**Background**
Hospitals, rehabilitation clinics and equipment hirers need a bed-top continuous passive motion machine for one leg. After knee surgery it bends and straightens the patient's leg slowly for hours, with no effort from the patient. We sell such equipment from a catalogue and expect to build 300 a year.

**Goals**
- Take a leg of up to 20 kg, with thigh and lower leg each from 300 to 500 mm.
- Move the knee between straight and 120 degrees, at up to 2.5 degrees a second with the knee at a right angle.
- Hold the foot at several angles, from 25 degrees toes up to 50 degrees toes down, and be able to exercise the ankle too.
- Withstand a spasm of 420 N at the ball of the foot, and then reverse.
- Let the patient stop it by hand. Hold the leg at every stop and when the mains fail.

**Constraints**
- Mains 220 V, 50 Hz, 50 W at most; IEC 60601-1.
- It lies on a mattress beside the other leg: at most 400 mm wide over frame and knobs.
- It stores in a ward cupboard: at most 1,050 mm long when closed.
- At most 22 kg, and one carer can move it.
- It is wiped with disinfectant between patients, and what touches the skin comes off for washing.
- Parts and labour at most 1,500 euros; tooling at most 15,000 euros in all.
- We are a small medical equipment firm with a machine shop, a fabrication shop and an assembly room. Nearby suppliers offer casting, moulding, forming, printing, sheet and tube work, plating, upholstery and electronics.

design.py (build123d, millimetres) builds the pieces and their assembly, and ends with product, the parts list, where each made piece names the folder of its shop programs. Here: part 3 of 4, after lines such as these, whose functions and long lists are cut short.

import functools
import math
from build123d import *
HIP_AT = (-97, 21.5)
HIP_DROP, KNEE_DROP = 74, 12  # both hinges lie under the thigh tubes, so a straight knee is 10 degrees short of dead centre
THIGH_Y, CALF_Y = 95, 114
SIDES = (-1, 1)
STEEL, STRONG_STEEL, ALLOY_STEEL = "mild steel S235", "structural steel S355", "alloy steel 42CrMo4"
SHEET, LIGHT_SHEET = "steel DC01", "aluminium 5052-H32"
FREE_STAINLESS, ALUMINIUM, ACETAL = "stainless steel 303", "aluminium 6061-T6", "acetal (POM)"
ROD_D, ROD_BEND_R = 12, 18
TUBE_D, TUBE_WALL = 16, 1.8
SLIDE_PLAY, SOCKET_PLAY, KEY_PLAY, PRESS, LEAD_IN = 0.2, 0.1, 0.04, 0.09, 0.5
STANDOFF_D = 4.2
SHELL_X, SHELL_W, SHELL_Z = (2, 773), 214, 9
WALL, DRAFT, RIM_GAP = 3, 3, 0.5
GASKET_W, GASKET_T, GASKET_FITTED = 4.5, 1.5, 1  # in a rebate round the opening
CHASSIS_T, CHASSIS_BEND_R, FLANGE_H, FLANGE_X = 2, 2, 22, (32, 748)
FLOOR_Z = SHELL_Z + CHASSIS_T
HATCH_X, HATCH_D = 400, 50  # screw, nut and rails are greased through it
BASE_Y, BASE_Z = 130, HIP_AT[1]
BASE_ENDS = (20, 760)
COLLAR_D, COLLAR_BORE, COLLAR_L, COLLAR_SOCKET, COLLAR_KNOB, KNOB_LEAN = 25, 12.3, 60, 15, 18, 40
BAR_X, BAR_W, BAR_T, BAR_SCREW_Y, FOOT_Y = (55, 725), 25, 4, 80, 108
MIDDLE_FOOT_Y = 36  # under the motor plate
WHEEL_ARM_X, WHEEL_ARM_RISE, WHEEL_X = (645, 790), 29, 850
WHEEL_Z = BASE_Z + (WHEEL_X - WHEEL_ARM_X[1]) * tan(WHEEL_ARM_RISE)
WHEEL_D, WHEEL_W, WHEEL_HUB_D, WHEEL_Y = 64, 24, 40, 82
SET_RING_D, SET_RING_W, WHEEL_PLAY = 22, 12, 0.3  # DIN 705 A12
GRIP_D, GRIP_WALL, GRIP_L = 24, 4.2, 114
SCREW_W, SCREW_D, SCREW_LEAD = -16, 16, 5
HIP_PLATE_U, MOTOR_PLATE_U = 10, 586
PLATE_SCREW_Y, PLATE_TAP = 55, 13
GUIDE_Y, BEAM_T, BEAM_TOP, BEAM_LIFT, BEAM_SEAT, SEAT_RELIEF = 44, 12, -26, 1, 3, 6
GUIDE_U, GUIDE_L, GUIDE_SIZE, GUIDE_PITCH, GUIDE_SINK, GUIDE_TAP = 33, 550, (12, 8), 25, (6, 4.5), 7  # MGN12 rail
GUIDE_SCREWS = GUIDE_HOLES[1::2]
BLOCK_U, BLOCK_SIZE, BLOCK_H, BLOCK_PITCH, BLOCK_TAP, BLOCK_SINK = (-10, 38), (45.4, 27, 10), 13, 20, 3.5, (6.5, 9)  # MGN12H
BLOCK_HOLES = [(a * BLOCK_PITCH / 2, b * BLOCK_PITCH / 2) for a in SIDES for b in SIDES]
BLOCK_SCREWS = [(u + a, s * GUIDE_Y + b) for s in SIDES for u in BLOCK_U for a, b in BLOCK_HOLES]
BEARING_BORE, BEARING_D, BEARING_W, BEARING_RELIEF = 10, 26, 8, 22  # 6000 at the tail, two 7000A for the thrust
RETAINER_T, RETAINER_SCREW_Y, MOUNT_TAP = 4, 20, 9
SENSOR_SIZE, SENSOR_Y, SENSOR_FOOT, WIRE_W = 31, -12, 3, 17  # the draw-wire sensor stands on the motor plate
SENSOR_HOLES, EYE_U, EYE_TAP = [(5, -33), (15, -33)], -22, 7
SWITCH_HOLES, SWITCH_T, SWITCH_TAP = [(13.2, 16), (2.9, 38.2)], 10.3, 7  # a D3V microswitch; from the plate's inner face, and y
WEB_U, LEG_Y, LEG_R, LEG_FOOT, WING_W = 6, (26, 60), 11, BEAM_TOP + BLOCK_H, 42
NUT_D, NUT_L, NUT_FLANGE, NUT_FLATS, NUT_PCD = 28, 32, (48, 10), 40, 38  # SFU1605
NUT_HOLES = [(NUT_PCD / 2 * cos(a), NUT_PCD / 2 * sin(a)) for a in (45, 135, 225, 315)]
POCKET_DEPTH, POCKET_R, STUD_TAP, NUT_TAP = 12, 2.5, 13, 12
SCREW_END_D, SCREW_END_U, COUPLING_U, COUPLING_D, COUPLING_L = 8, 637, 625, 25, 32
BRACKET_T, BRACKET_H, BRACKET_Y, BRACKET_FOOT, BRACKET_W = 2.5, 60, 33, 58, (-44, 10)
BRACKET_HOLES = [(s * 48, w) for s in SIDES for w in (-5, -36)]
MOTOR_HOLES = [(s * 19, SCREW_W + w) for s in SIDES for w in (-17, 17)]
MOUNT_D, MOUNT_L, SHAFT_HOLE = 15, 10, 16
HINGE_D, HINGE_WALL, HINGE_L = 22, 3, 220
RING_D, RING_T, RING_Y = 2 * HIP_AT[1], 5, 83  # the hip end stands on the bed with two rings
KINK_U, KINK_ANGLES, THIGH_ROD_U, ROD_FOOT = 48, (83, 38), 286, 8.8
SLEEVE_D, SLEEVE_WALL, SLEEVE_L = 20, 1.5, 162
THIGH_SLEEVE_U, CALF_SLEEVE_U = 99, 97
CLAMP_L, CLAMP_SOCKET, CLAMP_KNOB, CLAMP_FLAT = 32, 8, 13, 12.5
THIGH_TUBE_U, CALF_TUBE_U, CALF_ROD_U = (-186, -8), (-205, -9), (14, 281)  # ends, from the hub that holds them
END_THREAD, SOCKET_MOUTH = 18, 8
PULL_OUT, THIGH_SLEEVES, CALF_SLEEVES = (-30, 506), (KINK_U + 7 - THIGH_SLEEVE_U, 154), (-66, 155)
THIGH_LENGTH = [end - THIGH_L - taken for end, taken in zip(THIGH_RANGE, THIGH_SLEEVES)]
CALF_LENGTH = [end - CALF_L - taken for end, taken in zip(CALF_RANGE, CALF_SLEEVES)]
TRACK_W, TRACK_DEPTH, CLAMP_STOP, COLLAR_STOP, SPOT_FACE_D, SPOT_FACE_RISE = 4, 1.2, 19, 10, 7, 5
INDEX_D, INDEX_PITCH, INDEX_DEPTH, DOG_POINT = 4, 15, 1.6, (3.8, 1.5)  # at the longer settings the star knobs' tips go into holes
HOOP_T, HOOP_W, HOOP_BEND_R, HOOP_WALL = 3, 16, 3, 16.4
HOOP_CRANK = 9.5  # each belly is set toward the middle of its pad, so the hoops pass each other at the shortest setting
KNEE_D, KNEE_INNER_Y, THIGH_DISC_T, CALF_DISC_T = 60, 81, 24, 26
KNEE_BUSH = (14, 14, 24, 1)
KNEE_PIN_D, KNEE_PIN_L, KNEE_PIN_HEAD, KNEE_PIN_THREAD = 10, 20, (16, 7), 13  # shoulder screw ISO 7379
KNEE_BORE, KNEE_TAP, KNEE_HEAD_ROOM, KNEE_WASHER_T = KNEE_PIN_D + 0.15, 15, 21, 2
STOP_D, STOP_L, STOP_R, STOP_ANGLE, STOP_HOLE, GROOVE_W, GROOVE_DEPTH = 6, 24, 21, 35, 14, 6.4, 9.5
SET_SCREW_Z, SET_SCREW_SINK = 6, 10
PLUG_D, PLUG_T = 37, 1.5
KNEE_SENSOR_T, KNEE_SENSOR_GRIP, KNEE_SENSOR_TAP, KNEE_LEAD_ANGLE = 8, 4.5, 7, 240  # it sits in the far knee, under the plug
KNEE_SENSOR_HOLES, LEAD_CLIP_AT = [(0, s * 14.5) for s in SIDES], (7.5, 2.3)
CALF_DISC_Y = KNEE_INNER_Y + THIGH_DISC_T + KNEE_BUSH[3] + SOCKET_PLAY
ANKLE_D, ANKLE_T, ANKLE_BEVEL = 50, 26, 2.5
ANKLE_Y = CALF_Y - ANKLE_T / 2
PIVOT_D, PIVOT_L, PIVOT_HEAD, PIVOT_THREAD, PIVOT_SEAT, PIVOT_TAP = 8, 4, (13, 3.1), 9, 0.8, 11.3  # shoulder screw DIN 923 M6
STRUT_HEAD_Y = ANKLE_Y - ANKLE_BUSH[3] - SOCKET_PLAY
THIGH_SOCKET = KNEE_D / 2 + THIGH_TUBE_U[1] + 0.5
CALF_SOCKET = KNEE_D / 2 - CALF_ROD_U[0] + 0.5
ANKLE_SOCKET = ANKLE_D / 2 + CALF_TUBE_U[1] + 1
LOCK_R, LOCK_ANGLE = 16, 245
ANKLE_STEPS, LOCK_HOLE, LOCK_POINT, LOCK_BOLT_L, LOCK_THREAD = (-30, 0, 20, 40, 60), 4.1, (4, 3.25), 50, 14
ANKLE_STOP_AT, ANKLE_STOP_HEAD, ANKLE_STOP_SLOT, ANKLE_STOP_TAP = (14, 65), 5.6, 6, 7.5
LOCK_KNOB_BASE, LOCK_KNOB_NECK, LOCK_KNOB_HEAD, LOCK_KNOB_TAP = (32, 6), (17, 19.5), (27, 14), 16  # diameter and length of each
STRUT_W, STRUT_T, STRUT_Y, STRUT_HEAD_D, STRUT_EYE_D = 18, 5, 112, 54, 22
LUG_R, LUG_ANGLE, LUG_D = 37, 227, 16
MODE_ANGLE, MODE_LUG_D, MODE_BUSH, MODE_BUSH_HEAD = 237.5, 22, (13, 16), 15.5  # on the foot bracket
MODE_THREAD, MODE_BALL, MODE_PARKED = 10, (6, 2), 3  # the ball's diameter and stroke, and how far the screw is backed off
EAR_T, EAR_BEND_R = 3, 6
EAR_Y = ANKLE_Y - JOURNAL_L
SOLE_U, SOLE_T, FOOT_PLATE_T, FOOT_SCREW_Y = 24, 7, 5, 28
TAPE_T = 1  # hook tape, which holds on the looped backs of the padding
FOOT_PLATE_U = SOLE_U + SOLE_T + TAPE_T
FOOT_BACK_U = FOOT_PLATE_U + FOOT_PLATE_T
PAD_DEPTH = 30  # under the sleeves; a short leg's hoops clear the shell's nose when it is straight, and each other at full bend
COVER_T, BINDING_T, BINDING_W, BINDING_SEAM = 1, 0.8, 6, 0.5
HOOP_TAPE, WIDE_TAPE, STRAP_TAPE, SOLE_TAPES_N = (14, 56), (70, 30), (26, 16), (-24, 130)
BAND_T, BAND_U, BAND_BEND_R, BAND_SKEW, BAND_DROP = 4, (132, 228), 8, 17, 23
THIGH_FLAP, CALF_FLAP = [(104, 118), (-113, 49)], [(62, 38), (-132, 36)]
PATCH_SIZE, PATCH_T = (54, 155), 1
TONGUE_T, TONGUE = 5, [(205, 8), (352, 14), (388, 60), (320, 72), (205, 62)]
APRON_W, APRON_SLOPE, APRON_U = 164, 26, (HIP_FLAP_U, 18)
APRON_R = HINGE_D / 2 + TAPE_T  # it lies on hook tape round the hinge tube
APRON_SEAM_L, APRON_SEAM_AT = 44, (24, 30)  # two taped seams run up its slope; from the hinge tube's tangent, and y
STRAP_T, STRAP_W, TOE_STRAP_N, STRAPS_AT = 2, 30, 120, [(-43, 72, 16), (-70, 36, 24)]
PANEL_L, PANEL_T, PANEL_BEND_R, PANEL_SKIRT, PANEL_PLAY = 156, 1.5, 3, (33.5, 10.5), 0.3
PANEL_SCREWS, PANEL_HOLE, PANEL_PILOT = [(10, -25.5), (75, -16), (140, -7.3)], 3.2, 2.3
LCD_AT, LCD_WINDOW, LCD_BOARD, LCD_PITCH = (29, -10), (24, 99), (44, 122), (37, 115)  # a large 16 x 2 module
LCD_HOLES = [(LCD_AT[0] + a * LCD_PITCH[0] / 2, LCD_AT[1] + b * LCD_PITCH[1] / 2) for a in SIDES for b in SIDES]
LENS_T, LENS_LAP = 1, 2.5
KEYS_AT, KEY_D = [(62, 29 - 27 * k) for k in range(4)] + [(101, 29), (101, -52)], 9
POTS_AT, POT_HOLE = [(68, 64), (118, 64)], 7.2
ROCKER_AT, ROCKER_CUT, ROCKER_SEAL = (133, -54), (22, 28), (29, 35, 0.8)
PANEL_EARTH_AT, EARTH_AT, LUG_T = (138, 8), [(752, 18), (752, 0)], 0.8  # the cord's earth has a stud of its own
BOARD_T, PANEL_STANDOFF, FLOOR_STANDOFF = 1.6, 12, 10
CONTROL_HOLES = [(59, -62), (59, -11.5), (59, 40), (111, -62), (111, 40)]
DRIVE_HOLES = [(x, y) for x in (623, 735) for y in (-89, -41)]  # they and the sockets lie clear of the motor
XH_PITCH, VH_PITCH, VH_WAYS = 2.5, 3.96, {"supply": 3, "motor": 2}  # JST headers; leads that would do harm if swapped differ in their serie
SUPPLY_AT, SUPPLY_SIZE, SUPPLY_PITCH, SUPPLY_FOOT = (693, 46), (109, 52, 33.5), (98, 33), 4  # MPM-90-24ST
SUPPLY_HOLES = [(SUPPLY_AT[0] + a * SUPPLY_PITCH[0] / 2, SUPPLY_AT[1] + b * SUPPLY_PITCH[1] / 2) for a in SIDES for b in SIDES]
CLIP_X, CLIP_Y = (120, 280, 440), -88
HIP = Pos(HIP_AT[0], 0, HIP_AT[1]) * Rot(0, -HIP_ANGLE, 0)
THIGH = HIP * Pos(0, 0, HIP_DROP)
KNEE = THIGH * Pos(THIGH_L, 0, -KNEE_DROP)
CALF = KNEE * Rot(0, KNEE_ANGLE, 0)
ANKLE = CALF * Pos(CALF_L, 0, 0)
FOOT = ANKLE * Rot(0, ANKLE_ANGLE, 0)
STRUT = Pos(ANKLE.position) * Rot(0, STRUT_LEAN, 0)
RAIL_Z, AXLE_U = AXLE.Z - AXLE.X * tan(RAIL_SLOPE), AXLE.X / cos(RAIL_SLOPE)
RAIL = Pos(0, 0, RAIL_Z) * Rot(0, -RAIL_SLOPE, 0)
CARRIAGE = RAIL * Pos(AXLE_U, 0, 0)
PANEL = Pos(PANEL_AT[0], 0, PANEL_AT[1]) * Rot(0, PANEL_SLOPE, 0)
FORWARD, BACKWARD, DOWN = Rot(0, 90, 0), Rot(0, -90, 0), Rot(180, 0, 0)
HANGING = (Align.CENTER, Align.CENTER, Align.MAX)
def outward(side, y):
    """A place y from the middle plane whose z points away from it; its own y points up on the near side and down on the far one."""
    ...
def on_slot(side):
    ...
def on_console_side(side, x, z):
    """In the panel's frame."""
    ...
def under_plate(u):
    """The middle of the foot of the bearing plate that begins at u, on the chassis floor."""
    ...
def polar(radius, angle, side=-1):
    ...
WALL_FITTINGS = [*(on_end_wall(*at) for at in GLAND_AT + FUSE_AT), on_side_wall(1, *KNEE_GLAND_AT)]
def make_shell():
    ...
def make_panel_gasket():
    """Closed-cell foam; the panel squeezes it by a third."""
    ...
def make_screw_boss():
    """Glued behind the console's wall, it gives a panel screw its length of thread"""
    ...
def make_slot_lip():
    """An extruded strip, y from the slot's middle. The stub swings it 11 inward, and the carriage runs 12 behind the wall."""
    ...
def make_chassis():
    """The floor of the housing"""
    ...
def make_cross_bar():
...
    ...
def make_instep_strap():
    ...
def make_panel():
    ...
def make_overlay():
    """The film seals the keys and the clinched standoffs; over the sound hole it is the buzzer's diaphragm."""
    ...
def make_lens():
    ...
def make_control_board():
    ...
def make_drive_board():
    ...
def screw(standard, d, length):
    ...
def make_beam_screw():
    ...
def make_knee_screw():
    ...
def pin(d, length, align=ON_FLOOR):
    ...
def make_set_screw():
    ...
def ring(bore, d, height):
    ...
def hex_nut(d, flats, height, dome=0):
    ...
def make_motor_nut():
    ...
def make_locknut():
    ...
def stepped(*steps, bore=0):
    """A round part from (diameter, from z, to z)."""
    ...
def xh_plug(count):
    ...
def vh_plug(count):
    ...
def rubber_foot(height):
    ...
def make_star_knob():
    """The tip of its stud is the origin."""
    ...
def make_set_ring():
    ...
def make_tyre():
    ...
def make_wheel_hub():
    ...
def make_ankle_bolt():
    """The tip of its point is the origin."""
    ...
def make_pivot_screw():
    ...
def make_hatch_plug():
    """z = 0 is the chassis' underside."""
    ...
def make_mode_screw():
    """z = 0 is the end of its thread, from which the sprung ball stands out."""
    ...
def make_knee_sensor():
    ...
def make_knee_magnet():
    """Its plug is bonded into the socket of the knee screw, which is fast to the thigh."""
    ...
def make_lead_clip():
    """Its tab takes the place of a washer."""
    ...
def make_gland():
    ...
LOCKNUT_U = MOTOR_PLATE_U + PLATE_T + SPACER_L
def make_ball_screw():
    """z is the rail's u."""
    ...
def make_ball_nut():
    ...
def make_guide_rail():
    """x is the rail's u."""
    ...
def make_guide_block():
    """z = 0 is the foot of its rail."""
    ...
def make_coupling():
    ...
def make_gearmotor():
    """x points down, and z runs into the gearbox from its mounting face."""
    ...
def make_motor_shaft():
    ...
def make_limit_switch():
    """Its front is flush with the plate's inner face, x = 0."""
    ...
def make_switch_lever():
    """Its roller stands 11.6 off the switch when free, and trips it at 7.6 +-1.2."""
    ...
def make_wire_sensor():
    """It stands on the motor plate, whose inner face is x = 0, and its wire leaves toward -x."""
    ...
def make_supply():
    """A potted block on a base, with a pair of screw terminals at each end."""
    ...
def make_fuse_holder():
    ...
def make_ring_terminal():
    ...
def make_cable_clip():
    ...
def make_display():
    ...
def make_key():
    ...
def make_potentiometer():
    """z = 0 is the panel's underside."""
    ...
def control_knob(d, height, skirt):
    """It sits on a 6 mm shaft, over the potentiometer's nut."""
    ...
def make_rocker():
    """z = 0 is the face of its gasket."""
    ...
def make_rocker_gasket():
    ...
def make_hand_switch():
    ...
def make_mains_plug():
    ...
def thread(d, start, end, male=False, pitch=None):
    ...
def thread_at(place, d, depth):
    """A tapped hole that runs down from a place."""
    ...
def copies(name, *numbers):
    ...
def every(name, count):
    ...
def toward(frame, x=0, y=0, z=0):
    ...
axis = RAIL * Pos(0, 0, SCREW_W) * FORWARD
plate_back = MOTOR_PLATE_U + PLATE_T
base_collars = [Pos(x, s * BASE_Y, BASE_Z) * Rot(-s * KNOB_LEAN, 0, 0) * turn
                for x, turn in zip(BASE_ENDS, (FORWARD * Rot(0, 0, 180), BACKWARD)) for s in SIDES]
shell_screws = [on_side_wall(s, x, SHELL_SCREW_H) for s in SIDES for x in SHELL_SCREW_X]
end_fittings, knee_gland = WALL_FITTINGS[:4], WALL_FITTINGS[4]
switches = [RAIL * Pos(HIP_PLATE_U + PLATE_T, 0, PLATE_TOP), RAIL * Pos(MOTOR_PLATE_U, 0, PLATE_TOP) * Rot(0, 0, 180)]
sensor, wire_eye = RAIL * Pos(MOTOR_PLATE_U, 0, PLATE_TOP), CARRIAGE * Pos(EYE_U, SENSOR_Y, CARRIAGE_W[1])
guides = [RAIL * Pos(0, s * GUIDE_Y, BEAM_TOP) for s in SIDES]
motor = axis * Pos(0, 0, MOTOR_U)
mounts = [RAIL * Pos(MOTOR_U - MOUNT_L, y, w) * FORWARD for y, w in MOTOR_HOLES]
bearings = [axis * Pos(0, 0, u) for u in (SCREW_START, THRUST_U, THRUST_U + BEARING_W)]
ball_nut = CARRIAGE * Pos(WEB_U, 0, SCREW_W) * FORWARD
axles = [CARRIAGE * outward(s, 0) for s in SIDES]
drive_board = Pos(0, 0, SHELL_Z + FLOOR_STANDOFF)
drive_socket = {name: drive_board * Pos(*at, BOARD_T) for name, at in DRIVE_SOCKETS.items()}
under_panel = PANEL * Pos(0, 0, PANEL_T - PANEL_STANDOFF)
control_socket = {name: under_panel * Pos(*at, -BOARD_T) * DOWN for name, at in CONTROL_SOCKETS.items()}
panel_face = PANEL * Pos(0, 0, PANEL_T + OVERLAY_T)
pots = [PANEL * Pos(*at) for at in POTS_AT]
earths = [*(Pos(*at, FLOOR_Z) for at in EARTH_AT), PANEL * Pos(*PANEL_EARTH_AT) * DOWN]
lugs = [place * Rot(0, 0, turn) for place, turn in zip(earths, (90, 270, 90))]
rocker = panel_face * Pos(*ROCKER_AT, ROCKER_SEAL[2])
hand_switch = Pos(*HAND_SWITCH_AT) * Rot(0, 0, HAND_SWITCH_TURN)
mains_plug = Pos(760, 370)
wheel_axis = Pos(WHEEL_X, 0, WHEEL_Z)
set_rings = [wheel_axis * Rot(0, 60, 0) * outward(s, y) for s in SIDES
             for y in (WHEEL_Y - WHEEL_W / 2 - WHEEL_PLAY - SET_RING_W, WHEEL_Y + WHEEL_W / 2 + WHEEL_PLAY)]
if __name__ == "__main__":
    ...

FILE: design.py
    links = [(THIGH * Pos(THIGH_SLEEVE_U, 0, 0), THIGH_Y), (CALF * Pos(CALF_SLEEVE_U, 0, 0), CALF_Y)]
    clamp_u = (CLAMP_KNOB, SLEEVE_L - CLAMP_KNOB)
    clamps = [(link * Pos(u, s * y, 0), s, d) for link, y in links for u, d in zip(clamp_u, (ROD_D, TUBE_D)) for s in SIDES]
    calf_discs = [CALF * outward(s, CALF_DISC_Y) for s in SIDES]
    knee_sensor = calf_discs[1] * Pos(0, 0, CALF_DISC_T - PLUG_T)
    hoop_seats = [place * Pos(0, 0, CLAMP_FLAT + HOOP_T) for place, s, d in clamps]
    lead_clips = hoop_seats[1:4:2]
    locks = [ANKLE * outward(s, 0) * Pos(*polar(LOCK_R, LOCK_ANGLE, s)) for s in SIDES]
    knob_y = ANKLE_Y + ANKLE_T
    flaps = [THIGH * on_flap(THIGH_FLAP, BAND_SKEW), CALF * on_flap(CALF_FLAP, 0)]
    tongue = THIGH * Pos(0, THIGH_Y - 22 - PAD_BINDING[1], 0) * Rot(90, 0, 0)
    straps = [FOOT * Pos(u, 0, n) * Rot(0, tilt, 0) * FORWARD for u, n, tilt in ((0, TOE_STRAP_N, 0), *STRAPS_AT)]
    strut_lugs = [STRUT * outward(s, STRUT_HEAD_Y) * Pos(*polar(LUG_R, LUG_ANGLE, s)) for s in SIDES]
    sole = FOOT * Location(Plane.YZ)

    base_screw, mount_screw, board_screw = screw("ISO7380", 6, 12), screw("ISO7380", 5, 10), screw("ISO7045", 3, 6)
    star_knob, dome_nut, small_nut = make_star_knob(), hex_nut(6, 10, 4.8, 12), hex_nut(4, 7, 3.2)
    signal_plug, link_plug = xh_plug(3), xh_plug(12)
    base_tube, base_collar, cross_bar, foot = make_base_tube(), make_base_collar(), make_cross_bar(), rubber_foot(SHELL_Z - BAR_T)
    rail_screw, block_screw, guide_block = screw("ISO4762", 3, 8), screw("ISO4762", 3, 12), make_guide_block()
    sleeve, set_ring, wide_tape, strap_tape = make_sleeve(), make_set_ring(), make_wide_tape(), make_strap_tape()
    rod_collar, tube_collar, thigh_hoop, calf_hoop = make_rod_collar(), make_tube_collar(), make_thigh_hoop(), make_calf_hoop()

    assembly = Compound(children=[
        make_chassis(),  # Chassis-1
        make_shell(),  # Shell-1
        *[on_slot(s) * Pos(0, 0, -WALL) * Rot(0, 0, turn) * make_slot_lip() for s in SIDES for turn in (0, 180)],  # Slot lip
        *[PANEL * on_console_side(s, *at) * Pos(0, 0, -WALL) * Rot(0, 0, 90 * (s + 1)) * make_screw_boss() for s in SIDES for at in PANEL_SCREWS],  # Screw boss
        *[place * screw("ISO7045", 4, 8) for place in shell_screws],  # Shell screw
        *[place * Pos(0, 0, -WALL - CHASSIS_T) * DOWN * stepped((5.4, -0.9, 0), (7.9, 0, 2), bore=4) for place in shell_screws],  # Shell nut
        Pos(HATCH_X, 0, SHELL_Z) * make_hatch_plug(),  # Hatch plug-1
        *[Pos(x, 0, SHELL_Z - BAR_T) * cross_bar for x in BAR_X],  # Cross bar
        *[Pos(BASE_ENDS[0] + COLLAR_L - COLLAR_SOCKET, s * BASE_Y, BASE_Z) * FORWARD * base_tube for s in SIDES],  # Base tube
        *[place * base_collar for place in base_collars],  # Base collar
        *[place * Pos(ROD_D / 2, 0, COLLAR_KNOB) * FORWARD * star_knob for place in base_collars],  # Star knob
        *[place * on_stop_seat(COLLAR_STOP, ROD_D) * board_screw for place in base_collars[:2]],  # Stop screw
        *[Pos(x, s * FOOT_Y, SHELL_Z - BAR_T) * foot for x in BAR_X for s in SIDES],  # Foot
        *[under_plate(MOTOR_PLATE_U) * Pos(0, s * MIDDLE_FOOT_Y, -CHASSIS_T) * rubber_foot(SHELL_Z) for s in SIDES],  # Middle foot

        *[Pos(x, s * BAR_SCREW_Y, SHELL_Z - BAR_T) * DOWN * base_screw for x in BAR_X for s in SIDES],  # Base screw
        *[Pos(x, s * BAR_SCREW_Y, FLOOR_Z) * stepped((8.7, -0.9, 0), (11, 0, 4), bore=6) for x in BAR_X for s in SIDES],  # Frame nut
        *[under_plate(u) * Pos(0, s * PLATE_SCREW_Y, -CHASSIS_T) * DOWN * base_screw for u in (HIP_PLATE_U, MOTOR_PLATE_U) for s in SIDES],  # Base screw

        RAIL * Pos(HIP_PLATE_U, 0, 0) * make_hip_plate(),  # Hip plate-1
        RAIL * Pos(MOTOR_PLATE_U, 0, 0) * make_motor_plate(),  # Motor plate-1
        *[RAIL * Pos(0, s * GUIDE_Y, 0) * make_rail_beam() for s in SIDES],  # Rail beam
        *[place * make_guide_rail() for place in guides],  # Guide rail
        *[place * Pos(u, 0, GUIDE_SIZE[1] - GUIDE_SINK[1]) * rail_screw for place in guides for u in GUIDE_SCREWS],  # Rail screw
        *[RAIL * Pos(u, 0, 0) * place * make_beam_screw() for u, inner in ((HIP_PLATE_U, 1), (MOTOR_PLATE_U, -1)) for place in beam_ties(inner)],  # Beam screw
        bearings[0] * ring(15.7, BEARING_D, BEARING_W),  # Tail outer ring-1
        bearings[0] * ring(BEARING_BORE, 15.1, BEARING_W),  # Tail inner ring-1
        *[place * ring(15.7, BEARING_D, BEARING_W) for place in bearings[1:]],  # Thrust outer ring
        *[place * ring(BEARING_BORE, 15.1, BEARING_W) for place in bearings[1:]],  # Thrust inner ring
        axis * make_ball_screw(),  # Ball screw-1
        axis * Pos(0, 0, plate_back) * make_retainer(),  # Retainer-1
        *[axis * Pos(0, s * RETAINER_SCREW_Y, plate_back + RETAINER_T) * mount_screw for s in SIDES],  # Mount screw
        axis * Pos(0, 0, plate_back) * make_spacer(),  # Spacer-1
        axis * Pos(0, 0, LOCKNUT_U) * make_locknut(),  # Locknut-1
        sensor * make_wire_sensor(),  # Wire sensor-1
        *[sensor * Pos(*at, SENSOR_FOOT) * screw("ISO7045", 3, 8) for at in SENSOR_HOLES],  # Sensor screw
        axis * Pos(0, 0, COUPLING_U) * make_coupling(),  # Coupling-1
        RAIL * Pos(plate_back, 0, 0) * FORWARD * Rot(0, 0, 180) * make_motor_bracket(),  # Motor bracket-1
        *[RAIL * Pos(plate_back + BRACKET_T, y, w) * FORWARD * mount_screw for y, w in BRACKET_HOLES],  # Mount screw
        *[place * stepped((4, -8, MOUNT_L + 8), (MOUNT_D, 0, MOUNT_L)) for place in mounts],  # Rubber mount
        *[place * Pos(0, 0, -BRACKET_T) * DOWN * make_motor_nut() for place in mounts],  # Motor nut
        motor * make_gearmotor(),  # Gearmotor-1
        motor * make_motor_shaft(),  # Motor shaft-1
        *[place * make_limit_switch() for place in switches],  # Limit switch
        *[place * make_switch_lever() for place in switches],  # Switch lever
        *[place * Pos(-back, -y, SWITCH_T) * screw("ISO7045", 3, 16) for place in switches for back, y in SWITCH_HOLES],  # Switch screw

        CARRIAGE * make_carriage(),  # Carriage-1
        *[place * Pos(AXLE_U + u, 0, 0) * guide_block for place in guides for u in BLOCK_U],  # Guide block
        *[CARRIAGE * Pos(*at, LEG_FOOT + BLOCK_SINK[1]) * block_screw for at in BLOCK_SCREWS],  # Block screw
        wire_eye * make_ring_terminal(),  # Wire eye-1
        wire_eye * Pos(0, 0, LUG_T) * screw("ISO7380", 4, 6),  # Eye screw-1
        ball_nut * make_ball_nut(),  # Ball nut-1
        *[ball_nut * Pos(*at, NUT_FLANGE[1]) * screw("ISO4762", 5, 20) for at in NUT_HOLES],  # Flange screw
        *[CARRIAGE * stub_seat(s) * make_strut_stub() for s in SIDES],  # Strut stub
        *[place * Pos(0, 0, STRUT_Y + STRUT_T + 9.5) * pin(8, 62, HANGING) for place in axles],  # Strut stud
        *[place * Pos(0, 0, STRUT_Y + STRUT_T) * ring(8.4, 16, 1.6) for place in axles],  # Strut washer
        *[place * Pos(0, 0, STRUT_Y + STRUT_T + 1.6) * hex_nut(8, 13, 6.4, 16) for place in axles],  # Strut nut
        STRUT * make_near_strut(),  # Near strut-1
        STRUT * make_far_strut(),  # Far strut-1
        *[STRUT * outward(s, STRUT_HEAD_Y) * DOWN * make_ankle_bush() for s in SIDES],  # Ankle bush
        *[place * make_mode_seat() for place in strut_lugs],  # Mode seat

        Pos(HIP_AT[0], -BASE_Y, BASE_Z) * make_pull_out_arm(),  # Pull-out arm-1
        Pos(HIP_AT[0], BASE_Y, BASE_Z) * make_far_pull_out_arm(),  # Far pull-out arm-1
        *[Pos(x, 0, z) * outward(1, 12) * pin(6, 24, HANGING) for x, z in (HIP_AT, (WHEEL_X, WHEEL_Z))],  # Arm stud
        Pos(WHEEL_ARM_X[1], -BASE_Y, BASE_Z) * make_near_wheel_arm(),  # Near wheel arm-1
        Pos(WHEEL_ARM_X[1], BASE_Y, BASE_Z) * make_far_wheel_arm(),  # Far wheel arm-1
        wheel_axis * outward(1, -GRIP_L / 2) * make_grip_core(),  # Grip core-1
        wheel_axis * outward(1, -GRIP_L / 2) * make_grip(),  # Grip-1
        *[place * set_ring for place in set_rings],  # Set ring
        *[place * Pos(ROD_D / 2 + 6, 0, SET_RING_W / 2) * FORWARD * pin(6, 6, HANGING) for place in set_rings],  # Ring screw
        *[wheel_axis * outward(s, WHEEL_Y) * make_wheel_hub() for s in SIDES],  # Wheel hub
        *[wheel_axis * outward(s, WHEEL_Y) * make_tyre() for s in SIDES],  # Tyre

        HIP * Rot(0, -KINK_ANGLES[0], 0) * outward(1, -HINGE_L / 2) * make_hinge_tube(),  # Hinge tube-1
        *[HIP * outward(s, HINGE_L / 2) * DOWN * make_hinge_bush() for s in SIDES],  # Hinge bush
        *[HIP * outward(s, RING_Y) * make_hip_ring() for s in SIDES],  # Hip ring
        *[HIP * Pos(0, s * THIGH_Y, 0) * make_thigh_rod() for s in SIDES],  # Thigh rod
        HIP * Rot(0, 0, -90) * make_apron_tape(),  # Apron tape-1
        HIP * Rot(0, 0, -90) * make_hip_apron(),  # Hip apron-1
        *[HIP * Rot(0, -APRON_SLOPE, 0) * Pos(APRON_SEAM_AT[0], s * APRON_SEAM_AT[1], APRON_R + BAND_T) * make_apron_seam() for s in SIDES],  # Apron seam
        THIGH * make_hip_flap(),  # Hip flap-1
        *[link * Pos(CLAMP_L - CLAMP_SOCKET, s * y, 0) * FORWARD * sleeve for link, y in links for s in SIDES],  # Sleeve
        *[link * Pos(0, s * y, 0) * FORWARD * Rot(0, 0, 180) * rod_collar for link, y in links for s in SIDES],  # Rod collar
        *[link * Pos(SLEEVE_L, s * y, 0) * BACKWARD * tube_collar for link, y in links for s in SIDES],  # Tube collar
        *[place * outward(s, d / 2) * star_knob for place, s, d in clamps],  # Star knob
        *[place * Pos((CLAMP_STOP - CLAMP_KNOB) * (1 if d == ROD_D else -1), 0, -d / 2 - SPOT_FACE_RISE) * DOWN * board_screw for place, s, d in clamps],  # Stop screw
        *[place * ring(4.3, 9, 0.8) for place in hoop_seats[0:4:2] + hoop_seats[4:]],  # Hoop washer
        *[place * make_lead_clip() for place in lead_clips],  # Lead clip
        *[place * Pos(0, 0, 0.8) * screw("ISO7380", 4, 8) for place in hoop_seats],  # Hoop screw
        *[links[0][0] * Pos(u, 0, 0) * Rot(0, 0, turn) * thigh_hoop for u, turn in zip(clamp_u, (0, 180))],  # Thigh hoop
        *[links[1][0] * Pos(u, 0, 0) * Rot(0, 0, turn) * calf_hoop for u, turn in zip(clamp_u, (0, 180))],  # Calf hoop
        *[link * Pos(u + way * HOOP_CRANK, 0, -PAD_DEPTH - TAPE_T) * make_hoop_tape() for link, y in links for u, way in zip(clamp_u, (1, -1))],  # Hoop tape
        THIGH * make_thigh_pad(),  # Thigh pad-1
        THIGH * make_thigh_cover(),  # Thigh cover-1
        THIGH * make_thigh_pad_binding(),  # Thigh pad binding-1
        THIGH * make_thigh_wrap(),  # Thigh wrap-1
        THIGH * make_thigh_wrap_binding(),  # Thigh wrap binding-1
        tongue * make_knee_tongue(),  # Knee tongue-1
        tongue * Pos(0, 0, TONGUE_T) * make_tongue_binding(),  # Tongue binding-1
        CALF * make_calf_pad(),  # Calf pad-1
        CALF * make_calf_cover(),  # Calf cover-1
        CALF * make_calf_pad_binding(),  # Calf pad binding-1
        CALF * make_calf_wrap(),  # Calf wrap-1
        CALF * make_calf_wrap_binding(),  # Calf wrap binding-1
        *[place * Pos(0, 12 + PATCH_SIZE[1] / 2, BAND_T / 2) * make_wrap_patch() for place in flaps],  # Wrap patch
        *[place * Pos(0, 36, -BAND_T / 2 - TAPE_T) * wide_tape for place in flaps],  # Wide tape

        *[KNEE * Pos(THIGH_TUBE_U[1], s * THIGH_Y, KNEE_DROP) * BACKWARD * make_thigh_tube() for s in SIDES],  # Thigh tube
        KNEE * outward(-1, KNEE_INNER_Y) * make_near_thigh_disc(),  # Near thigh disc-1
        KNEE * outward(1, KNEE_INNER_Y) * make_far_thigh_disc(),  # Far thigh disc-1
        *[KNEE * outward(s, KNEE_INNER_Y) * buffer_seat(s) * make_knee_buffer() for s in SIDES],  # Knee buffer
        *[place * Pos(0, 0, KNEE_BUSH[1] + SOCKET_PLAY + KNEE_WASHER_T) * make_knee_screw() for place in calf_discs],  # Knee screw
        *[place * Pos(0, 0, KNEE_BUSH[1] + SOCKET_PLAY) * ring(10.5, 20, KNEE_WASHER_T) for place in calf_discs],  # Knee washer
        *[place * make_calf_disc() for place in calf_discs],  # Calf disc
        *[place * make_knee_bush() for place in calf_discs],  # Knee bush
        *[place * Pos(*polar(STOP_R, -STOP_ANGLE, s), STOP_HOLE - STOP_L) * pin(STOP_D, STOP_L) for place, s in zip(calf_discs, SIDES)],  # Stop pin
        calf_discs[1] * Pos(0, 0, KNEE_BUSH[1] + SOCKET_PLAY + KNEE_WASHER_T + KNEE_PIN_HEAD[1]) * make_knee_magnet(),  # Knee magnet-1
        knee_sensor * make_knee_sensor(),  # Knee sensor-1
        *[knee_sensor * Pos(*at, KNEE_SENSOR_GRIP) * screw("ISO4762", 3, 10) for at in KNEE_SENSOR_HOLES],  # Knee sensor screw
        *[place * Pos(0, 0, CALF_DISC_T - PLUG_T + rise) * make_knee_plug() for place, rise in zip(calf_discs, (0, KNEE_SENSOR_T))],  # Knee plug
        *[CALF * Pos(0, s * (CALF_DISC_Y + SET_SCREW_Z), (KNEE_BUSH[0] + PRESS) / 2 + 20) * make_set_screw() for s in SIDES],  # Set screw
        *[CALF * Pos(CALF_ROD_U[0], s * CALF_Y, 0) * FORWARD * Rot(0, 0, 180) * make_calf_rod() for s in SIDES],  # Calf rod

        *[ANKLE * Pos(CALF_TUBE_U[1], s * CALF_Y, 0) * BACKWARD * make_calf_tube() for s in SIDES],  # Calf tube
        ANKLE * outward(-1, ANKLE_Y) * make_near_ankle_hub(),  # Near ankle hub-1
        ANKLE * outward(1, ANKLE_Y) * make_far_ankle_hub(),  # Far ankle hub-1
        *[ANKLE * outward(s, EAR_Y + PIVOT_SEAT - PIVOT_L) * DOWN * make_pivot_screw() for s in SIDES],  # Pivot screw
        *[ANKLE * outward(s, EAR_Y) * Pos(*polar(*ANKLE_STOP_AT, s)) * DOWN * board_screw for s in SIDES],  # Stop screw
        *[place * Pos(0, 0, knob_y + LOCK_KNOB_TAP - 1.5 - LOCK_BOLT_L) * make_ankle_bolt() for place in locks],  # Ankle bolt
        *[place * Pos(0, 0, knob_y) * make_ankle_knob() for place in locks],  # Ankle knob
        *[place * Pos(0, 0, knob_y + LOCK_KNOB_L - PLUG_T) * make_knob_plug() for place in locks],  # Knob plug
        FOOT * make_foot_bracket(),  # Foot bracket-1
        *[FOOT * place * make_mode_bush() for place in MODE_HOLES],  # Mode bush
        *[FOOT * place * Pos(0, 0, -MODE_PARKED) * make_mode_screw() for place in MODE_HOLES],  # Mode screw
        sole * Pos(0, 0, FOOT_PLATE_U) * make_foot_plate(),  # Foot plate-1
        *[sole * Pos(s * FOOT_SCREW_Y, 0, FOOT_PLATE_U) * DOWN * screw("ISO7380", 6, 16) for s in SIDES],  # Foot screw
        *[sole * Pos(s * FOOT_SCREW_Y, 0, FOOT_BACK_U + EAR_T) * ring(6.4, 12, 1.6) for s in SIDES],  # Foot washer
        *[sole * Pos(s * FOOT_SCREW_Y, 0, FOOT_BACK_U + EAR_T + 1.6) * dome_nut for s in SIDES],  # Dome nut
        *[sole * Pos(0, n, FOOT_PLATE_U - TAPE_T) * wide_tape for n in SOLE_TAPES_N],  # Wide tape
        sole * Pos(0, 0, SOLE_U) * make_sole_pad(),  # Sole pad-1
        sole * Pos(0, 0, SOLE_U - BINDING_T) * make_sole_binding(),  # Sole binding-1
        FOOT * make_boot(),  # Boot-1
        *[FOOT * outward(-1, y) * make_boot_binding() for y in (BOOT_Y, -BOOT_Y - BINDING_T)],  # Boot binding
        straps[0] * make_toe_strap(),  # Toe strap-1
        *[place * make_instep_strap() for place in straps[1:]],  # Instep strap
        *[place * Pos(0, 0, z) * outward(s, BOOT_Y) * strap_tape for place, z in zip(straps, (16, 31, 31)) for s in SIDES],  # Strap tape

        PANEL * make_panel(),  # Panel-1
        PANEL * Pos(0, 0, -GASKET_FITTED) * make_panel_gasket(),  # Panel gasket-1
        PANEL * Pos(0, 0, PANEL_T) * make_overlay(),  # Overlay-1
        PANEL * Pos(*LCD_AT, -LENS_T) * make_lens(),  # Lens-1
        *[PANEL * on_console_side(s, *at) * Pos(0, 0, PANEL_T + PANEL_PLAY) * screw("TAPPING", 2.9, 9.5) for s in SIDES for at in PANEL_SCREWS],  # Panel screw
        *[PANEL * Pos(*at, PANEL_T) * DOWN * ring(3, STANDOFF_D, PANEL_STANDOFF) for at in LCD_HOLES + CONTROL_HOLES],  # Panel standoff
        *[under_panel * Pos(*at, -BOARD_T) * DOWN * board_screw for at in LCD_HOLES + CONTROL_HOLES],  # Board screw
        under_panel * Pos(*LCD_AT) * make_display(),  # Display-1
        under_panel * Pos(0, 0, -BOARD_T) * make_control_board(),  # Control board-1
        *[under_panel * Pos(*at) * make_key() for at in KEYS_AT],  # Key
        control_socket["link"] * link_plug,  # Link plug-1
        control_socket["display"] * xh_plug(13),  # Display plug-1
        *[control_socket[name] * signal_plug for name in ("speed", "force", "knee")],  # Signal plug
        *[place * make_potentiometer() for place in pots],  # Potentiometer
        *[place * Pos(0, 0, -5.4) * pin(6, 21.2) for place in pots],  # Potentiometer shaft
        *[panel_face * Pos(*at) * hex_nut(7, 10, 2) for at in POTS_AT],  # Potentiometer nut
        panel_face * Pos(*POTS_AT[0], 1) * control_knob(25, 20, 30),  # Speed knob-1
        panel_face * Pos(*POTS_AT[1], 1) * control_knob(19, 15, 28),  # Force knob-1
        rocker * make_rocker(),  # Rocker switch-1
        panel_face * Pos(*ROCKER_AT) * make_rocker_gasket(),  # Rocker gasket-1

        Pos(*SUPPLY_AT, FLOOR_Z) * make_supply(),  # Power supply-1
        *[Pos(*at, FLOOR_Z + SUPPLY_FOOT) * screw("ISO7045", 3, 8) for at in SUPPLY_HOLES],  # Supply screw
        *[Pos(*at, SHELL_Z) * DOWN * stepped((4.2, -0.9, 0), (6.3, 0, 1.5), bore=3) for at in SUPPLY_HOLES],  # Supply nut
        drive_board * make_drive_board(),  # Drive board-1
        *[Pos(*at, SHELL_Z) * ring(3, STANDOFF_D, FLOOR_STANDOFF) for at in DRIVE_HOLES],  # Floor standoff
        *[drive_board * Pos(*at, BOARD_T) * board_screw for at in DRIVE_HOLES],  # Board screw
        drive_socket["supply"] * vh_plug(VH_WAYS["supply"]),  # Supply plug-1
        drive_socket["motor"] * vh_plug(VH_WAYS["motor"]),  # Power plug-1
        drive_socket["link"] * link_plug,  # Link plug-2
        *[drive_socket[name] * signal_plug for name in ("patient", "bent", "straight")],  # Signal plug
        drive_socket["position"] * xh_plug(4),  # Sensor plug-1
        drive_socket["brake"] * xh_plug(2),  # Brake plug-1
        *[place * make_gland() for place in (*end_fittings[:2], knee_gland)],  # Gland
        *[place * make_fuse_holder() for place in end_fittings[2:]],  # Fuse holder
        *[place * Pos(0, 0, -WALL) * DOWN * hex_nut(12, 17, 4) for place in WALL_FITTINGS],  # Wall nut
        *[place * Pos(0, 0, -sheet) * pin(4, 10) for place, sheet in zip(earths, (CHASSIS_T, CHASSIS_T, PANEL_T))],  # Earth stud
        *[place * make_ring_terminal() for place in lugs],  # Ring terminal
        *[place * Pos(0, 0, LUG_T) * ring(4.3, 8, 0.5) for place in lugs],  # Lock washer
        *[place * Pos(0, 0, LUG_T + 0.5) * small_nut for place in lugs],  # Nut
        *[Pos(x, CLIP_Y, FLOOR_Z) * make_cable_clip() for x in CLIP_X],  # Cable clip
        hand_switch * make_hand_switch(),  # Patient switch-1
        mains_plug * make_mains_plug(),  # Mains plug-1
    ])

    def made(material, finish, **more):
        return {"material": material, "finish": finish, **more}

    def bought(name, finish=None, material=None, grams=None, **more):
        told = {"finish": finish, "material": material, "grams": grams}
        return {"bought": name, **{key: value for key, value in told.items() if value}, **more}

    POLISHED, CLOTH, PADDING, BINDING = "polished aluminium", "#1b1a1f fabric", "#2a2830 fabric", "#222126 fabric"
    BALL_SCREW = "ball screw SFU1605, 16 x 5, with machined ends and flange nut"
    MOTOR = "DC motor 24 V 2.2 A 40 W with two-start worm gearbox 12:1, 250 rpm, 1.1 N m, and spring-applied brake 24 V 5 W, 0.25 N m"
    GUIDE = "linear ball guide MGN12, rail 550 with two greased and sealed blocks MGN12H, C 3.7 kN, C0 5.9 kN"
    THRUST = "angular contact ball bearing 7000A, sealed, 10 x 26 x 8, of a matched pair"
    LIMIT = "microswitch D3V-016 with roller lever, normally closed, gold contacts 30 V 0.1 A"
    POT = "potentiometer 10k, 16 mm, 6 mm shaft, with shaft and panel seals"
    WHEEL = "wheel 64 x 24, plain bore 12, rubber tyre"
    slider_thread = {d: [thread(d, (0, 0, 0), (0, 0, END_THREAD), male=True)] for d in (ROD_D, TUBE_D)}
    wall_thread = [thread(12, (0, 0, 0), (0, 0, -10), male=True, pitch=1.5)]

    pieces = {
        "Shell": made("ABS V0", "#f1f0f7 plastic"),
        "Screw boss": made("ABS", "white plastic"),
        "Slot lip": made("rubber EPDM", "black rubber"),
        "Chassis": made(LIGHT_SHEET, "black paint"),
        "Cross bar": made(STEEL, "chrome"),
        "Base tube": made(STRONG_STEEL, "chrome"),
        "Base collar": made(STEEL, "chrome"),
        "Pull-out arm": made(ALLOY_STEEL, "chrome"),
        "Far pull-out arm": made(ALLOY_STEEL, "chrome"),
        "Near wheel arm": made(STRONG_STEEL, "chrome"),
        "Far wheel arm": made(STRONG_STEEL, "chrome"),
        "Grip core": made(STEEL, "zinc steel"),
        "Grip": made("foam", "black foam"),
        "Hip plate": made(ALUMINIUM, "aluminium"),
        "Motor plate": made(ALUMINIUM, "aluminium"),
        "Rail beam": made(ALUMINIUM, "aluminium"),
        "Carriage": made(ALUMINIUM, "black anodised aluminium", threads=[thread_at(stub_seat(s), 8, STUD_TAP) for s in SIDES]),
        "Retainer": made(STRONG_STEEL, "zinc steel"),
        "Spacer": made(FREE_STAINLESS, "stainless steel"),
        "Motor bracket": made(SHEET, "zinc steel"),
        "Strut stub": made(ALLOY_STEEL, "chrome"),
        "Near strut": made(ALLOY_STEEL, "chrome"),
        "Far strut": made(ALLOY_STEEL, "chrome"),
        "Mode seat": made(FREE_STAINLESS, "polished stainless steel"),
        "Mode bush": made(FREE_STAINLESS, "stainless steel", threads=[thread(MODE_THREAD, (0, 0, 0), (0, 0, -MODE_BUSH[1]))]),
        "Ankle bush": made(ACETAL, "black plastic"),
        "Hinge tube": made(STEEL, "chrome"),
        "Hip ring": made(STEEL, "chrome"),
        "Hinge bush": made(ACETAL, "black plastic"),
        "Thigh rod": made(STRONG_STEEL, "chrome"),
        "Sleeve": made(STEEL, "black paint"),
        "Rod collar": made(STEEL, "black paint"),
        "Tube collar": made(STEEL, "black paint"),
        "Thigh hoop": made(STRONG_STEEL, "black paint"),
        "Calf hoop": made(STRONG_STEEL, "black paint"),
        "Thigh tube": made(STRONG_STEEL, "chrome", threads=slider_thread[TUBE_D]),
        "Calf tube": made(STRONG_STEEL, "chrome", threads=slider_thread[TUBE_D]),
        "Calf rod": made(STRONG_STEEL, "chrome", threads=slider_thread[ROD_D]),

        **{f"{name} thigh disc": made(ALUMINIUM, POLISHED, threads=[
            thread_at(Pos(SOCKET_MOUTH - KNEE_D / 2, -s * KNEE_DROP, THIGH_Y - KNEE_INNER_Y) * BACKWARD, TUBE_D, THIGH_SOCKET - SOCKET_MOUTH)]) for name, s in zip(("Near", "Far"), SIDES)},
        "Calf disc": made(ALUMINIUM, POLISHED, threads=[thread_at(Pos(KNEE_D / 2, 0, CALF_Y - CALF_DISC_Y) * FORWARD, ROD_D, CALF_SOCKET)]),
        "Knee bush": made(ACETAL, "black plastic"),
        "Knee buffer": made("rubber NBR", "black rubber"),
        "Knee plug": made("acrylic", "#1e8cff plastic"),
        **{f"{name} ankle hub": made(ALUMINIUM, POLISHED, threads=[
            thread_at(Pos(-ANKLE_D / 2, 0, ANKLE_T / 2) * BACKWARD, TUBE_D, ANKLE_SOCKET)]) for name in ("Near", "Far")},
        "Ankle knob": made(ALUMINIUM, POLISHED),
        "Knob plug": made("acrylic", "#7fb2ee plastic"),
        "Foot bracket": made(ALLOY_STEEL, "chrome"),
        "Foot plate": made(ALUMINIUM, "black paint"),
        "Hip apron": made("fabric", CLOTH),
        "Thigh pad": made("foam", CLOTH),
        "Calf pad": made("foam", CLOTH),
        **{name: made("fabric", CLOTH) for name in ("Hip flap", "Thigh cover", "Calf cover", "Hoop tape", "Wide tape", "Strap tape", "Apron tape")},
        **{f"{name} binding": made("fabric", BINDING) for name in ("Thigh pad", "Calf pad", "Thigh wrap", "Calf wrap", "Tongue", "Sole", "Boot")},
        "Apron seam": made("fabric", BINDING),
        "Knee tongue": made("foam", PADDING),
        "Thigh wrap": made("fabric", PADDING),
        "Calf wrap": made("fabric", PADDING),
        "Wrap patch": made("fabric", PADDING),
        "Sole pad": made("foam", PADDING),
        "Boot": made("fabric", CLOTH),
        "Toe strap": made("fabric", PADDING),
        "Instep strap": made("fabric", PADDING),
        "Panel": made(LIGHT_SHEET, "#8089a0 paint"),
        "Panel gasket": made("foam", "black foam"),
        "Overlay": made("PET", "#8993b0 plastic"),
        "Lens": made("acrylic", "clear"),
        "Control board": made("FR4", "green"),
        "Drive board": made("FR4", "green"),
    }
    for name, piece in pieces.items():
        piece["folder"] = name.lower().replace(" ", "_").replace("-", "_")
    pieces.update({
        "Shell screw": bought("ISO7045 M4x8"), "Shell nut": bought("CLINCH M4"), "Frame nut": bought("CLINCH M6"),
        "Base screw": bought("ISO7380 M6x12"), "Mount screw": bought("ISO7380 M5x10"), "Flange screw": bought("ISO4762 M5x20"),
        "Sensor screw": bought("ISO7045 M3x8"), "Switch screw": bought("ISO7045 M3x16"), "Board screw": bought("ISO7045 M3x6"),
        "Panel screw": bought("TAPPING 2.9x9.5"), "Panel standoff": bought("STANDOFF M3x12"), "Floor standoff": bought("STANDOFF M3x10"),
        "Nut": bought("ISO4032 M4"), "Motor nut": bought("ISO10511 M4"), "Earth stud": bought("STUD M4x10"), "Foot washer": bought("ISO7089 M6"),
        "Foot screw": bought("ISO7380 M6x16"), "Beam screw": bought("ISO10642 M6x30"), "Middle foot": bought("FOOT 20x9"),
        "Rail screw": bought("ISO4762 M3x8"), "Block screw": bought("ISO4762 M3x12"), "Eye screw": bought("ISO7380 M4x6"),
        "Stop screw": bought("ISO7045 M3x6"), "Set screw": bought("ISO4026 M5x20", "zinc steel"),
        "Supply screw": bought("ISO7045 M3x8"), "Supply nut": bought("CLINCH M3"),
        "Strut stud": bought("ROD M8x62"), "Strut washer": bought("ISO7089 M8"), "Strut nut": bought("DIN1587 M8", "chrome"),
        "Arm stud": bought("ROD M6x24"), "Dome nut": bought("DIN1587 M6", "chrome"),
        "Hoop screw": bought("ISO7380 M4x8", "chrome"), "Hoop washer": bought("ISO7089 M4", "chrome"),
        "Ring screw": bought("ISO4026 M6x6"), "Knee sensor screw": bought("ISO4762 M3x10"),
        "Knee washer": bought("NYLON M10"), "Foot": bought("FOOT 20x5"), "Gland": bought("GLAND M12", "black plastic"),
        "Tail outer ring": bought("BEARING 6000"), "Tail inner ring": bought("BEARING 6000"),
        "Thrust outer ring": bought(THRUST, "steel", "bearing steel 100Cr6", 14), "Thrust inner ring": bought(THRUST, "steel", "bearing steel 100Cr6", 6),
        "Locknut": bought("ball screw locknut RN10, M10 x 1, with set screw", "blackened steel", "steel", 10, threads=[thread(10, (0, 0, 0), (0, 0, 8))]),
        "Knee screw": bought("shoulder screw ISO 7379 10 x 20, M8, with locking patch", "blackened steel", "steel", 26,
                             threads=[thread(8, (0, 0, -KNEE_PIN_L), (0, 0, -KNEE_PIN_L - KNEE_PIN_THREAD), male=True)]),
        "Star knob": bought("star knob 40, steel stud M6 x 10 with dog point", "#17171a plastic", "PA6-GF30", 22,
                            threads=[thread(6, (0, 0, DOG_POINT[1]), (0, 0, 10), male=True)]),
        "Set ring": bought("shaft collar DIN 705 A12", "chrome", "steel", 24,
                           threads=[thread_at(Pos(SET_RING_D / 2, 0, SET_RING_W / 2) * FORWARD, 6, (SET_RING_D - ROD_D) / 2)]),
        "Wheel hub": bought(WHEEL, "black plastic", "PA6", 25), "Tyre": bought(WHEEL, "#3f4356 rubber", "rubber", 50),
        "Ankle bolt": bought("set screw with dog point ISO 4028 M6 x 50, 45H", "blackened steel", "alloy steel 42CrMo4", 9,
                             threads=[thread(6, (0, 0, LOCK_POINT[1]), (0, 0, LOCK_BOLT_L), male=True)]),
        "Pivot screw": bought("shoulder screw DIN 923 M6 x 4, with locking patch", "zinc steel", "steel", 6,
                              threads=[thread(6, (0, 0, -PIVOT_L), (0, 0, -PIVOT_L - PIVOT_THREAD), male=True)]),
        "Guide rail": bought(GUIDE, "steel", "bearing steel 100Cr6", 358),
        "Guide block": bought(GUIDE, "steel", "bearing steel 100Cr6", 54, threads=[thread_at(Pos(*at, BLOCK_H), 3, BLOCK_TAP) for at in BLOCK_HOLES]),
        "Stop pin": bought("hardened dowel pin ISO 8734 6 m6 x 24", "steel", "bearing steel 100Cr6", 5.3),
        "Mode screw": bought("ball plunger M10 x 1 x 16 with knurled head and locking patch, ball 6, stroke 2, 66 to 104 N", "stainless steel", "stainless steel 303", 18,
                             threads=[thread(MODE_THREAD, (0, 0, 0), (0, 0, -MODE_BUSH[1]), male=True)]),
        "Ball screw": bought(BALL_SCREW, "steel", "steel", 830, threads=[thread(10, (0, 0, LOCKNUT_U - 1), (0, 0, COUPLING_U - 1), male=True)]),
        "Ball nut": bought(BALL_SCREW, "steel", "steel", 190),
        "Coupling": bought("jaw coupling D25 L32, clamp hubs 8 and 8, rubber spider, 5 N m", "aluminium", "aluminium", 36),
        "Gearmotor": bought(MOTOR, "zinc steel", "steel", 1100, threads=[thread_at(Pos(SCREW_W - w, y) * DOWN, 4, 10) for y, w in MOTOR_HOLES]),
        "Motor shaft": bought(MOTOR, "steel", "steel", 20),
        "Rubber mount": bought("anti-vibration mount 15 x 10, two studs M4 x 8", "black rubber", "steel", 6, threads=[
            thread(4, (0, 0, 0), (0, 0, -8), male=True), thread(4, (0, 0, MOUNT_L), (0, 0, MOUNT_L + 8), male=True)]),
        "Limit switch": bought(LIMIT, "black plastic", "PBT-GF30", 7), "Switch lever": bought(LIMIT, "steel", "spring steel", 0.5, flexible=True),
        "Wire sensor": bought("draw-wire position sensor MK30, 750 mm, potentiometer 1k, 5 V, 0.1%", "black plastic", "PC", 45),
        "Knee sensor": bought("touchless Hall angle sensor 37 x 8, 180 degrees, 5 V 15 mA, 0.3%, potted, with lead 2.5 m", "black plastic", "PBT-GF30", 45),
        "Knee magnet": bought("position magnet 12 x 3 for a Hall angle sensor, on a 5 mm hexagon plug", "black plastic", "PA6", 2),
        "Lead clip": bought("P-clip for a 3 mm lead, M4, coated steel", "black paint", "steel", 1),
        "Wire eye": bought("crimped eye M4 for a draw wire", "tin", "copper", 1),
        "Power supply": bought("potted medical power supply MPM-90-24ST, IEC 60601-1, 2 x MOPP, class II, 230 V in, 24 V 3.75 A 90 W out", "black plastic", "PC V0", 220),
        "Hatch plug": bought("snap-in blanking plug 50", "black plastic", "LDPE", 5),
        "Rocker gasket": bought("panel gasket for rocker switch KCD4", "white rubber", "silicone", 0.4),
        "Fuse holder": bought("panel fuse holder 5 x 20 with fuse T1A 250 V", "black plastic", "PBT-GF30 V0", 8, threads=wall_thread),
        "Wall nut": bought("plastic locknut M12 x 1.5", "black plastic", "PA6", 1, threads=[thread(12, (0, 0, 0), (0, 0, 4), pitch=1.5)]),
        "Ring terminal": bought("ring terminal M4, crimped", "tin", "copper", 1),
        "Lock washer": bought("toothed lock washer DIN 6798 A4.3", "zinc steel", "steel", 0.1),
        "Cable clip": bought("self-adhesive cable clip 14 x 14", "white plastic", "PA6", 0.5),
        "Rocker switch": bought("splash-proof rocker switch KCD4, two poles, 250 V 16 A, snap-in", "#1d9a62 plastic", "PA6 V0", 14),
        "Display": bought("LCD module 16 x 2, 122 x 44, 5 V", "#b9c3ea plastic", "FR4", 60),
        "Key": bought("tactile switch 6 x 6 with round cap, 24 V 50 mA", "#6f9be6 plastic", "PA6", 1),
        "Potentiometer": bought(POT, "zinc steel", "steel", 7, threads=[thread(7, (0, 0, 0), (0, 0, 6.5), male=True, pitch=0.75)]),
        "Potentiometer shaft": bought(POT, "aluminium", "aluminium", 2),
        "Potentiometer nut": bought("panel nut M7 x 0.75", "zinc steel", "steel", 0.6, threads=[thread(7, (0, 0, 0), (0, 0, 2), pitch=0.75)]),
        "Speed knob": bought("control knob 25 x 20 for a 6 mm knurled shaft", "black plastic", "ABS", 8),
        "Force knob": bought("control knob 19 x 15 for a 6 mm knurled shaft", "black plastic", "ABS", 5),
        "Power plug": bought("JST VH header with keyed plug, 2-way, 10 A", "white plastic", "PA6 V0", 1),
        "Supply plug": bought("JST VH header with keyed plug, 3-way, 10 A", "white plastic", "PA6 V0", 1.5),
        "Brake plug": bought("JST XH header with keyed plug, 2-way, 3 A", "white plastic", "PA6 V0", 0.4),
        "Signal plug": bought("JST XH header with keyed plug, 3-way, 3 A", "white plastic", "PA6 V0", 0.5),
        "Sensor plug": bought("JST XH header with keyed plug, 4-way, 3 A", "white plastic", "PA6 V0", 0.7),
        "Link plug": bought("JST XH header with keyed plug, 12-way, 3 A", "white plastic", "PA6 V0", 2),
        "Display plug": bought("JST XH header with keyed plug, 13-way, 3 A", "white plastic", "PA6 V0", 2.2),
        "Patient switch": bought("mouse-shaped hand switch, normally closed, 30 V 1 A, with lead 2.8 m", "#f6f5fa plastic", "ABS", 95),
        "Mains plug": bought("moulded three-pin mains plug 250 V 10 A with cord", "black plastic", "PVC", 45),
    })

    def sleeve_pair(k):
        """The sleeves of the thigh (0) or calf (1), with what is bolted to them."""
        return [*(c for name in ("Sleeve", "Rod collar", "Tube collar") for c in copies(name, 2 * k + 1, 2 * k + 2)),
                *hoop_washers(k), *copies("Hoop screw", *range(4 * k + 1, 4 * k + 5)),
                *copies("Star knob", *range(4 * k + 5, 4 * k + 9)), *copies("Stop screw", *range(4 * k + 3, 4 * k + 7)),
                *copies("Hoop tape", 2 * k + 1, 2 * k + 2), *padding(k), *wrapping(k)]

    def hoop_washers(k):
        return copies("Hoop washer", 3, 4, 5, 6) if k else pairs("Hoop washer", "Lead clip")

    def padding(k):
        return [f"{('Thigh', 'Calf')[k]} {name}-1" for name in ("pad", "cover", "pad binding")]

    def wrapping(k):
        return [*(f"{('Thigh', 'Calf')[k]} {name}-1" for name in ("wrap", "wrap binding")), f"Wrap patch-{k + 1}", f"Wide tape-{k + 1}"]

    def pairs(*names):
        return [c for name in names for c in every(name, 2)]

    def handed(name):
        return [f"Near {name}-1", f"Far {name}-1"]

    bodies = {
        "base": ["Chassis-1"],
        "screw": ["Ball screw-1", "Tail inner ring-1", *pairs("Thrust inner ring"), "Spacer-1", "Locknut-1", "Coupling-1", "Motor shaft-1"],
        "carriage": ["Carriage-1", *every("Guide block", 4), *every("Block screw", 16), "Ball nut-1", *every("Flange screw", 4), "Wire eye-1", "Eye screw-1", *handed("strut"),
                     *pairs("Strut stub", "Strut stud", "Strut washer", "Strut nut", "Ankle bush", "Mode seat")],
        "pull-out": ["Pull-out arm-1", "Far pull-out arm-1", "Arm stud-1"],
        "hip bow": ["Hinge tube-1", *pairs("Hinge bush", "Hip ring", "Thigh rod", "Apron seam"), "Apron tape-1", "Hip apron-1", "Hip flap-1"],
        "thigh sleeves": [*sleeve_pair(0), *pairs("Thigh hoop"), "Knee tongue-1", "Tongue binding-1"],
        "thigh": [*handed("thigh disc"), *pairs("Thigh tube", "Knee screw", "Knee washer", "Knee buffer"), "Knee magnet-1"],
        "calf": [*pairs("Calf disc", "Knee bush", "Stop pin", "Set screw", "Knee plug", "Calf rod", "Knee sensor screw"), "Knee sensor-1"],
        "calf sleeves": [*sleeve_pair(1), *pairs("Calf hoop")],
        "ankle hubs": [*handed("ankle hub"), *pairs("Calf tube", "Pivot screw"), *copies("Stop screw", 11, 12)],
        **{f"{name} ankle lock": [f"{piece}-{k}" for piece in ("Ankle bolt", "Ankle knob", "Knob plug")] for k, name in ((1, "near"), (2, "far"))},
        "foot": ["Foot bracket-1", "Foot plate-1", *pairs("Foot screw", "Foot washer", "Dome nut", "Instep strap", "Boot binding"), *copies("Wide tape", 3, 4),
                 *pairs("Mode bush", "Mode screw"), "Sole pad-1", "Sole binding-1", "Boot-1", "Toe strap-1", *every("Strap tape", 6)],
        "wheel frame": [*handed("wheel arm"), "Arm stud-2", "Grip core-1", "Grip-1", *every("Set ring", 4), *every("Ring screw", 4)],
        "near wheel": ["Wheel hub-1", "Tyre-1"],
        "far wheel": ["Wheel hub-2", "Tyre-2"],
        "speed knob": ["Potentiometer shaft-1", "Speed knob-1"],
        "force knob": ["Potentiometer shaft-2", "Force knob-1"],
    }

    def joined(kind, firsts, seconds):
        seconds = [seconds] * len(firsts) if isinstance(seconds, str) else seconds
        return [[a, b, kind] for a, b in zip(firsts, seconds)]

    control_plugs = ["Link plug-1", "Display plug-1", *every("Signal plug", 3)]
    drive_plugs = ["Supply plug-1", "Power plug-1", "Link plug-2", *copies("Signal plug", 4, 5, 6), "Sensor plug-1", "Brake plug-1"]

    joins = [
        # The sleeves are torch-brazed into their collars, with silver solder; the base frame and the hip bow are TIG welded.
        # Telescopes, studs, stop screws and the screws of carriage and guides go in with threadlocker; each strut's dome nut is locked to its stud and draws it out.
        *joined("weld", every("Base collar", 4), pairs("Base tube") * 2),
        *joined("weld", every("Base collar", 4), copies("Cross bar", 1, 1, 2, 2)),
        *joined("solder", every("Rod collar", 4) + every("Tube collar", 4), every("Sleeve", 4) * 2),
        *joined("weld", pairs("Thigh rod", "Hip ring"), "Hinge tube-1"),
        *joined("press", every("Shell nut", 8) + every("Frame nut", 4) + every("Supply nut", 4) + every("Floor standoff", 4) + pairs("Earth stud"), "Chassis-1"),
        *joined("press", every("Panel standoff", 9) + ["Earth stud-3"], "Panel-1"),
        *joined("press", pairs("Hinge bush"), "Hinge tube-1"),
        *joined("press", pairs("Knee bush", "Stop pin"), pairs("Calf disc") * 2),
        *joined("press", pairs("Ankle bush"), handed("strut")),
        *joined("press", ["Tail inner ring-1", *pairs("Thrust inner ring")], "Ball screw-1"),
        *joined("glue", pairs("Knee buffer"), handed("thigh disc")),  # at its heel only, so it is free to shorten
        *joined("glue", pairs("Mode seat"), handed("strut")),
        *joined("glue", pairs("Mode bush"), "Foot bracket-1"),
        *joined("glue", ["Knee magnet-1"], "Knee screw-2"),
        *joined("press", ["Grip core-1"], "Grip-1"),
        *joined("press", ["Speed knob-1", "Force knob-1"], pairs("Potentiometer shaft")),
        *joined("clamp", ["Ball screw-1", "Motor shaft-1"], "Coupling-1"),
        *joined("snap", ["Rocker switch-1", "Hatch plug-1"], ["Panel-1", "Chassis-1"]),
        *joined("glue", [*every("Slot lip", 4), *every("Screw boss", 6), "Panel gasket-1"], "Shell-1"),
        *joined("glue", every("Foot", 4), copies("Cross bar", 1, 1, 2, 2)),
        *joined("glue", every("Cable clip", 3) + pairs("Middle foot"), "Chassis-1"),
        *joined("glue", ["Overlay-1", "Lens-1"], "Panel-1"),
        *joined("glue", pairs("Knee plug", "Knob plug"), ["Calf disc-1", "Knee sensor-1", *pairs("Ankle knob")]),
        *joined("glue", pairs("Ankle bolt"), pairs("Ankle knob")),  # high-strength threadlocker, 14 long: over 5 N m either way
        *joined("glue", [*every("Hoop tape", 4), *copies("Wide tape", 3, 4), "Apron tape-1"], [*pairs("Thigh hoop", "Calf hoop"), "Foot plate-1", "Foot plate-1", "Hinge tube-1"]),
        # Covers and wraps are bonded to the pads' foam, and the sole pad into its boot.
        *(join for k in (0, 1) for join in joined("glue", [padding(k)[1], wrapping(k)[0]], padding(k)[0])),
        *joined("glue", ["Sole binding-1", "Boot-1"], "Sole pad-1"),
        *(join for k in (0, 1) for join in joined("sew", [padding(k)[2], *wrapping(k)[1:]], [padding(k)[1], *wrapping(k)[:1] * 3])),
        *joined("sew", ["Knee tongue-1", "Tongue binding-1", "Hip flap-1"], ["Thigh pad binding-1", "Knee tongue-1", "Hip apron-1"]),
        *joined("sew", pairs("Apron seam"), "Hip apron-1"),
        *joined("sew", pairs("Boot binding") + every("Strap tape", 6), "Boot-1"),
        *joined("glue", [*every("Hoop tape", 4), *copies("Wide tape", 3, 4)], [name for name in ("Thigh pad-1", "Calf pad-1", "Sole pad-1") for _ in SIDES]),
        *joined("glue", every("Strap tape", 6), [name for name in ("Toe strap-1", *pairs("Instep strap")) for _ in SIDES]),
        *joined("glue", ["Apron tape-1"], "Hip apron-1"),
        *joined("solder", every("Key", 6) + control_plugs, "Control board-1"),
        *joined("solder", drive_plugs, "Drive board-1"),
    ]

    X, Y, Z = Vector(1, 0, 0), Vector(0, 1, 0), Vector(0, 0, 1)
    rail_u, rail_w, thigh_u, thigh_n, calf_u, calf_n = (toward(f, **{k: 1}) for f in (RAIL, THIGH, CALF) for k in "xz")
    foot_u, panel_n = toward(FOOT, x=1), toward(PANEL, z=1)

    def joint(name, kind, on, moves, place, way, span=None, **more):
        return {"name": name, "type": kind, "on": on, "moves": moves, "at": list(place.position), "axis": list(way), **({"range": list(span)} if span else {}), **more}

    # The pull-out is set so that the knee comes straight in the last 15 mm of the stroke; for the leg as it stands, that is 26 further out.
    # The stroke then takes this knee from 0 to 120 degrees and the hip from 15 to 104; other leg lengths give the hip's 10 and 120.
    # The slots' length leaves a leg of 450 + 450 with 110 degrees of knee, the longest with 98 and the shortest with 108.
    # Past each end of the stroke a limit switch trips at 2.6 mm, and the carriage meets the plate at 4.7.
    # Where the knee comes straight before that, the knee sensor ends the travel. Should it fail, the stop pins do: the drive board holds the pull to 550 N, which the cradle bears.
    # Over the last 9 degrees each stop pin squeezes its buffer, to 400 N. The two lift the knee with 17 N m, so it leaves straight smoothly and with less of the drive's force.
    # For ankle exercise the ankle bolts are drawn and the mode screws run in, so that their balls tie the foot to the struts. The ankle then stands at 16.5 degrees plus the calf's slope:
    # down to -28 for a leg of 500 + 400. The controller turns back before -30 for any other, and at 10 N m the balls ride out of their seats, long before the stops' 67.
    SLIDES = {"pull-out": PULL_OUT, "thigh sleeves": THIGH_SLEEVES, "thigh length": THIGH_LENGTH, "calf sleeves": CALF_SLEEVES, "calf length": CALF_LENGTH}
    CLAMPED, LONGEST = {name: 0 for name in SLIDES}, {name: span[1] for name, span in SLIDES.items() if name != "pull-out"}
    SET_UP, STROKE = {**CLAMPED, "pull-out": 26}, (-374.5, 77)
    UNLOCKED = {f"{name} ankle lock": 4 * 360 for name in ("near", "far")}
    LOCKED = {name: 0 for name in UNLOCKED}
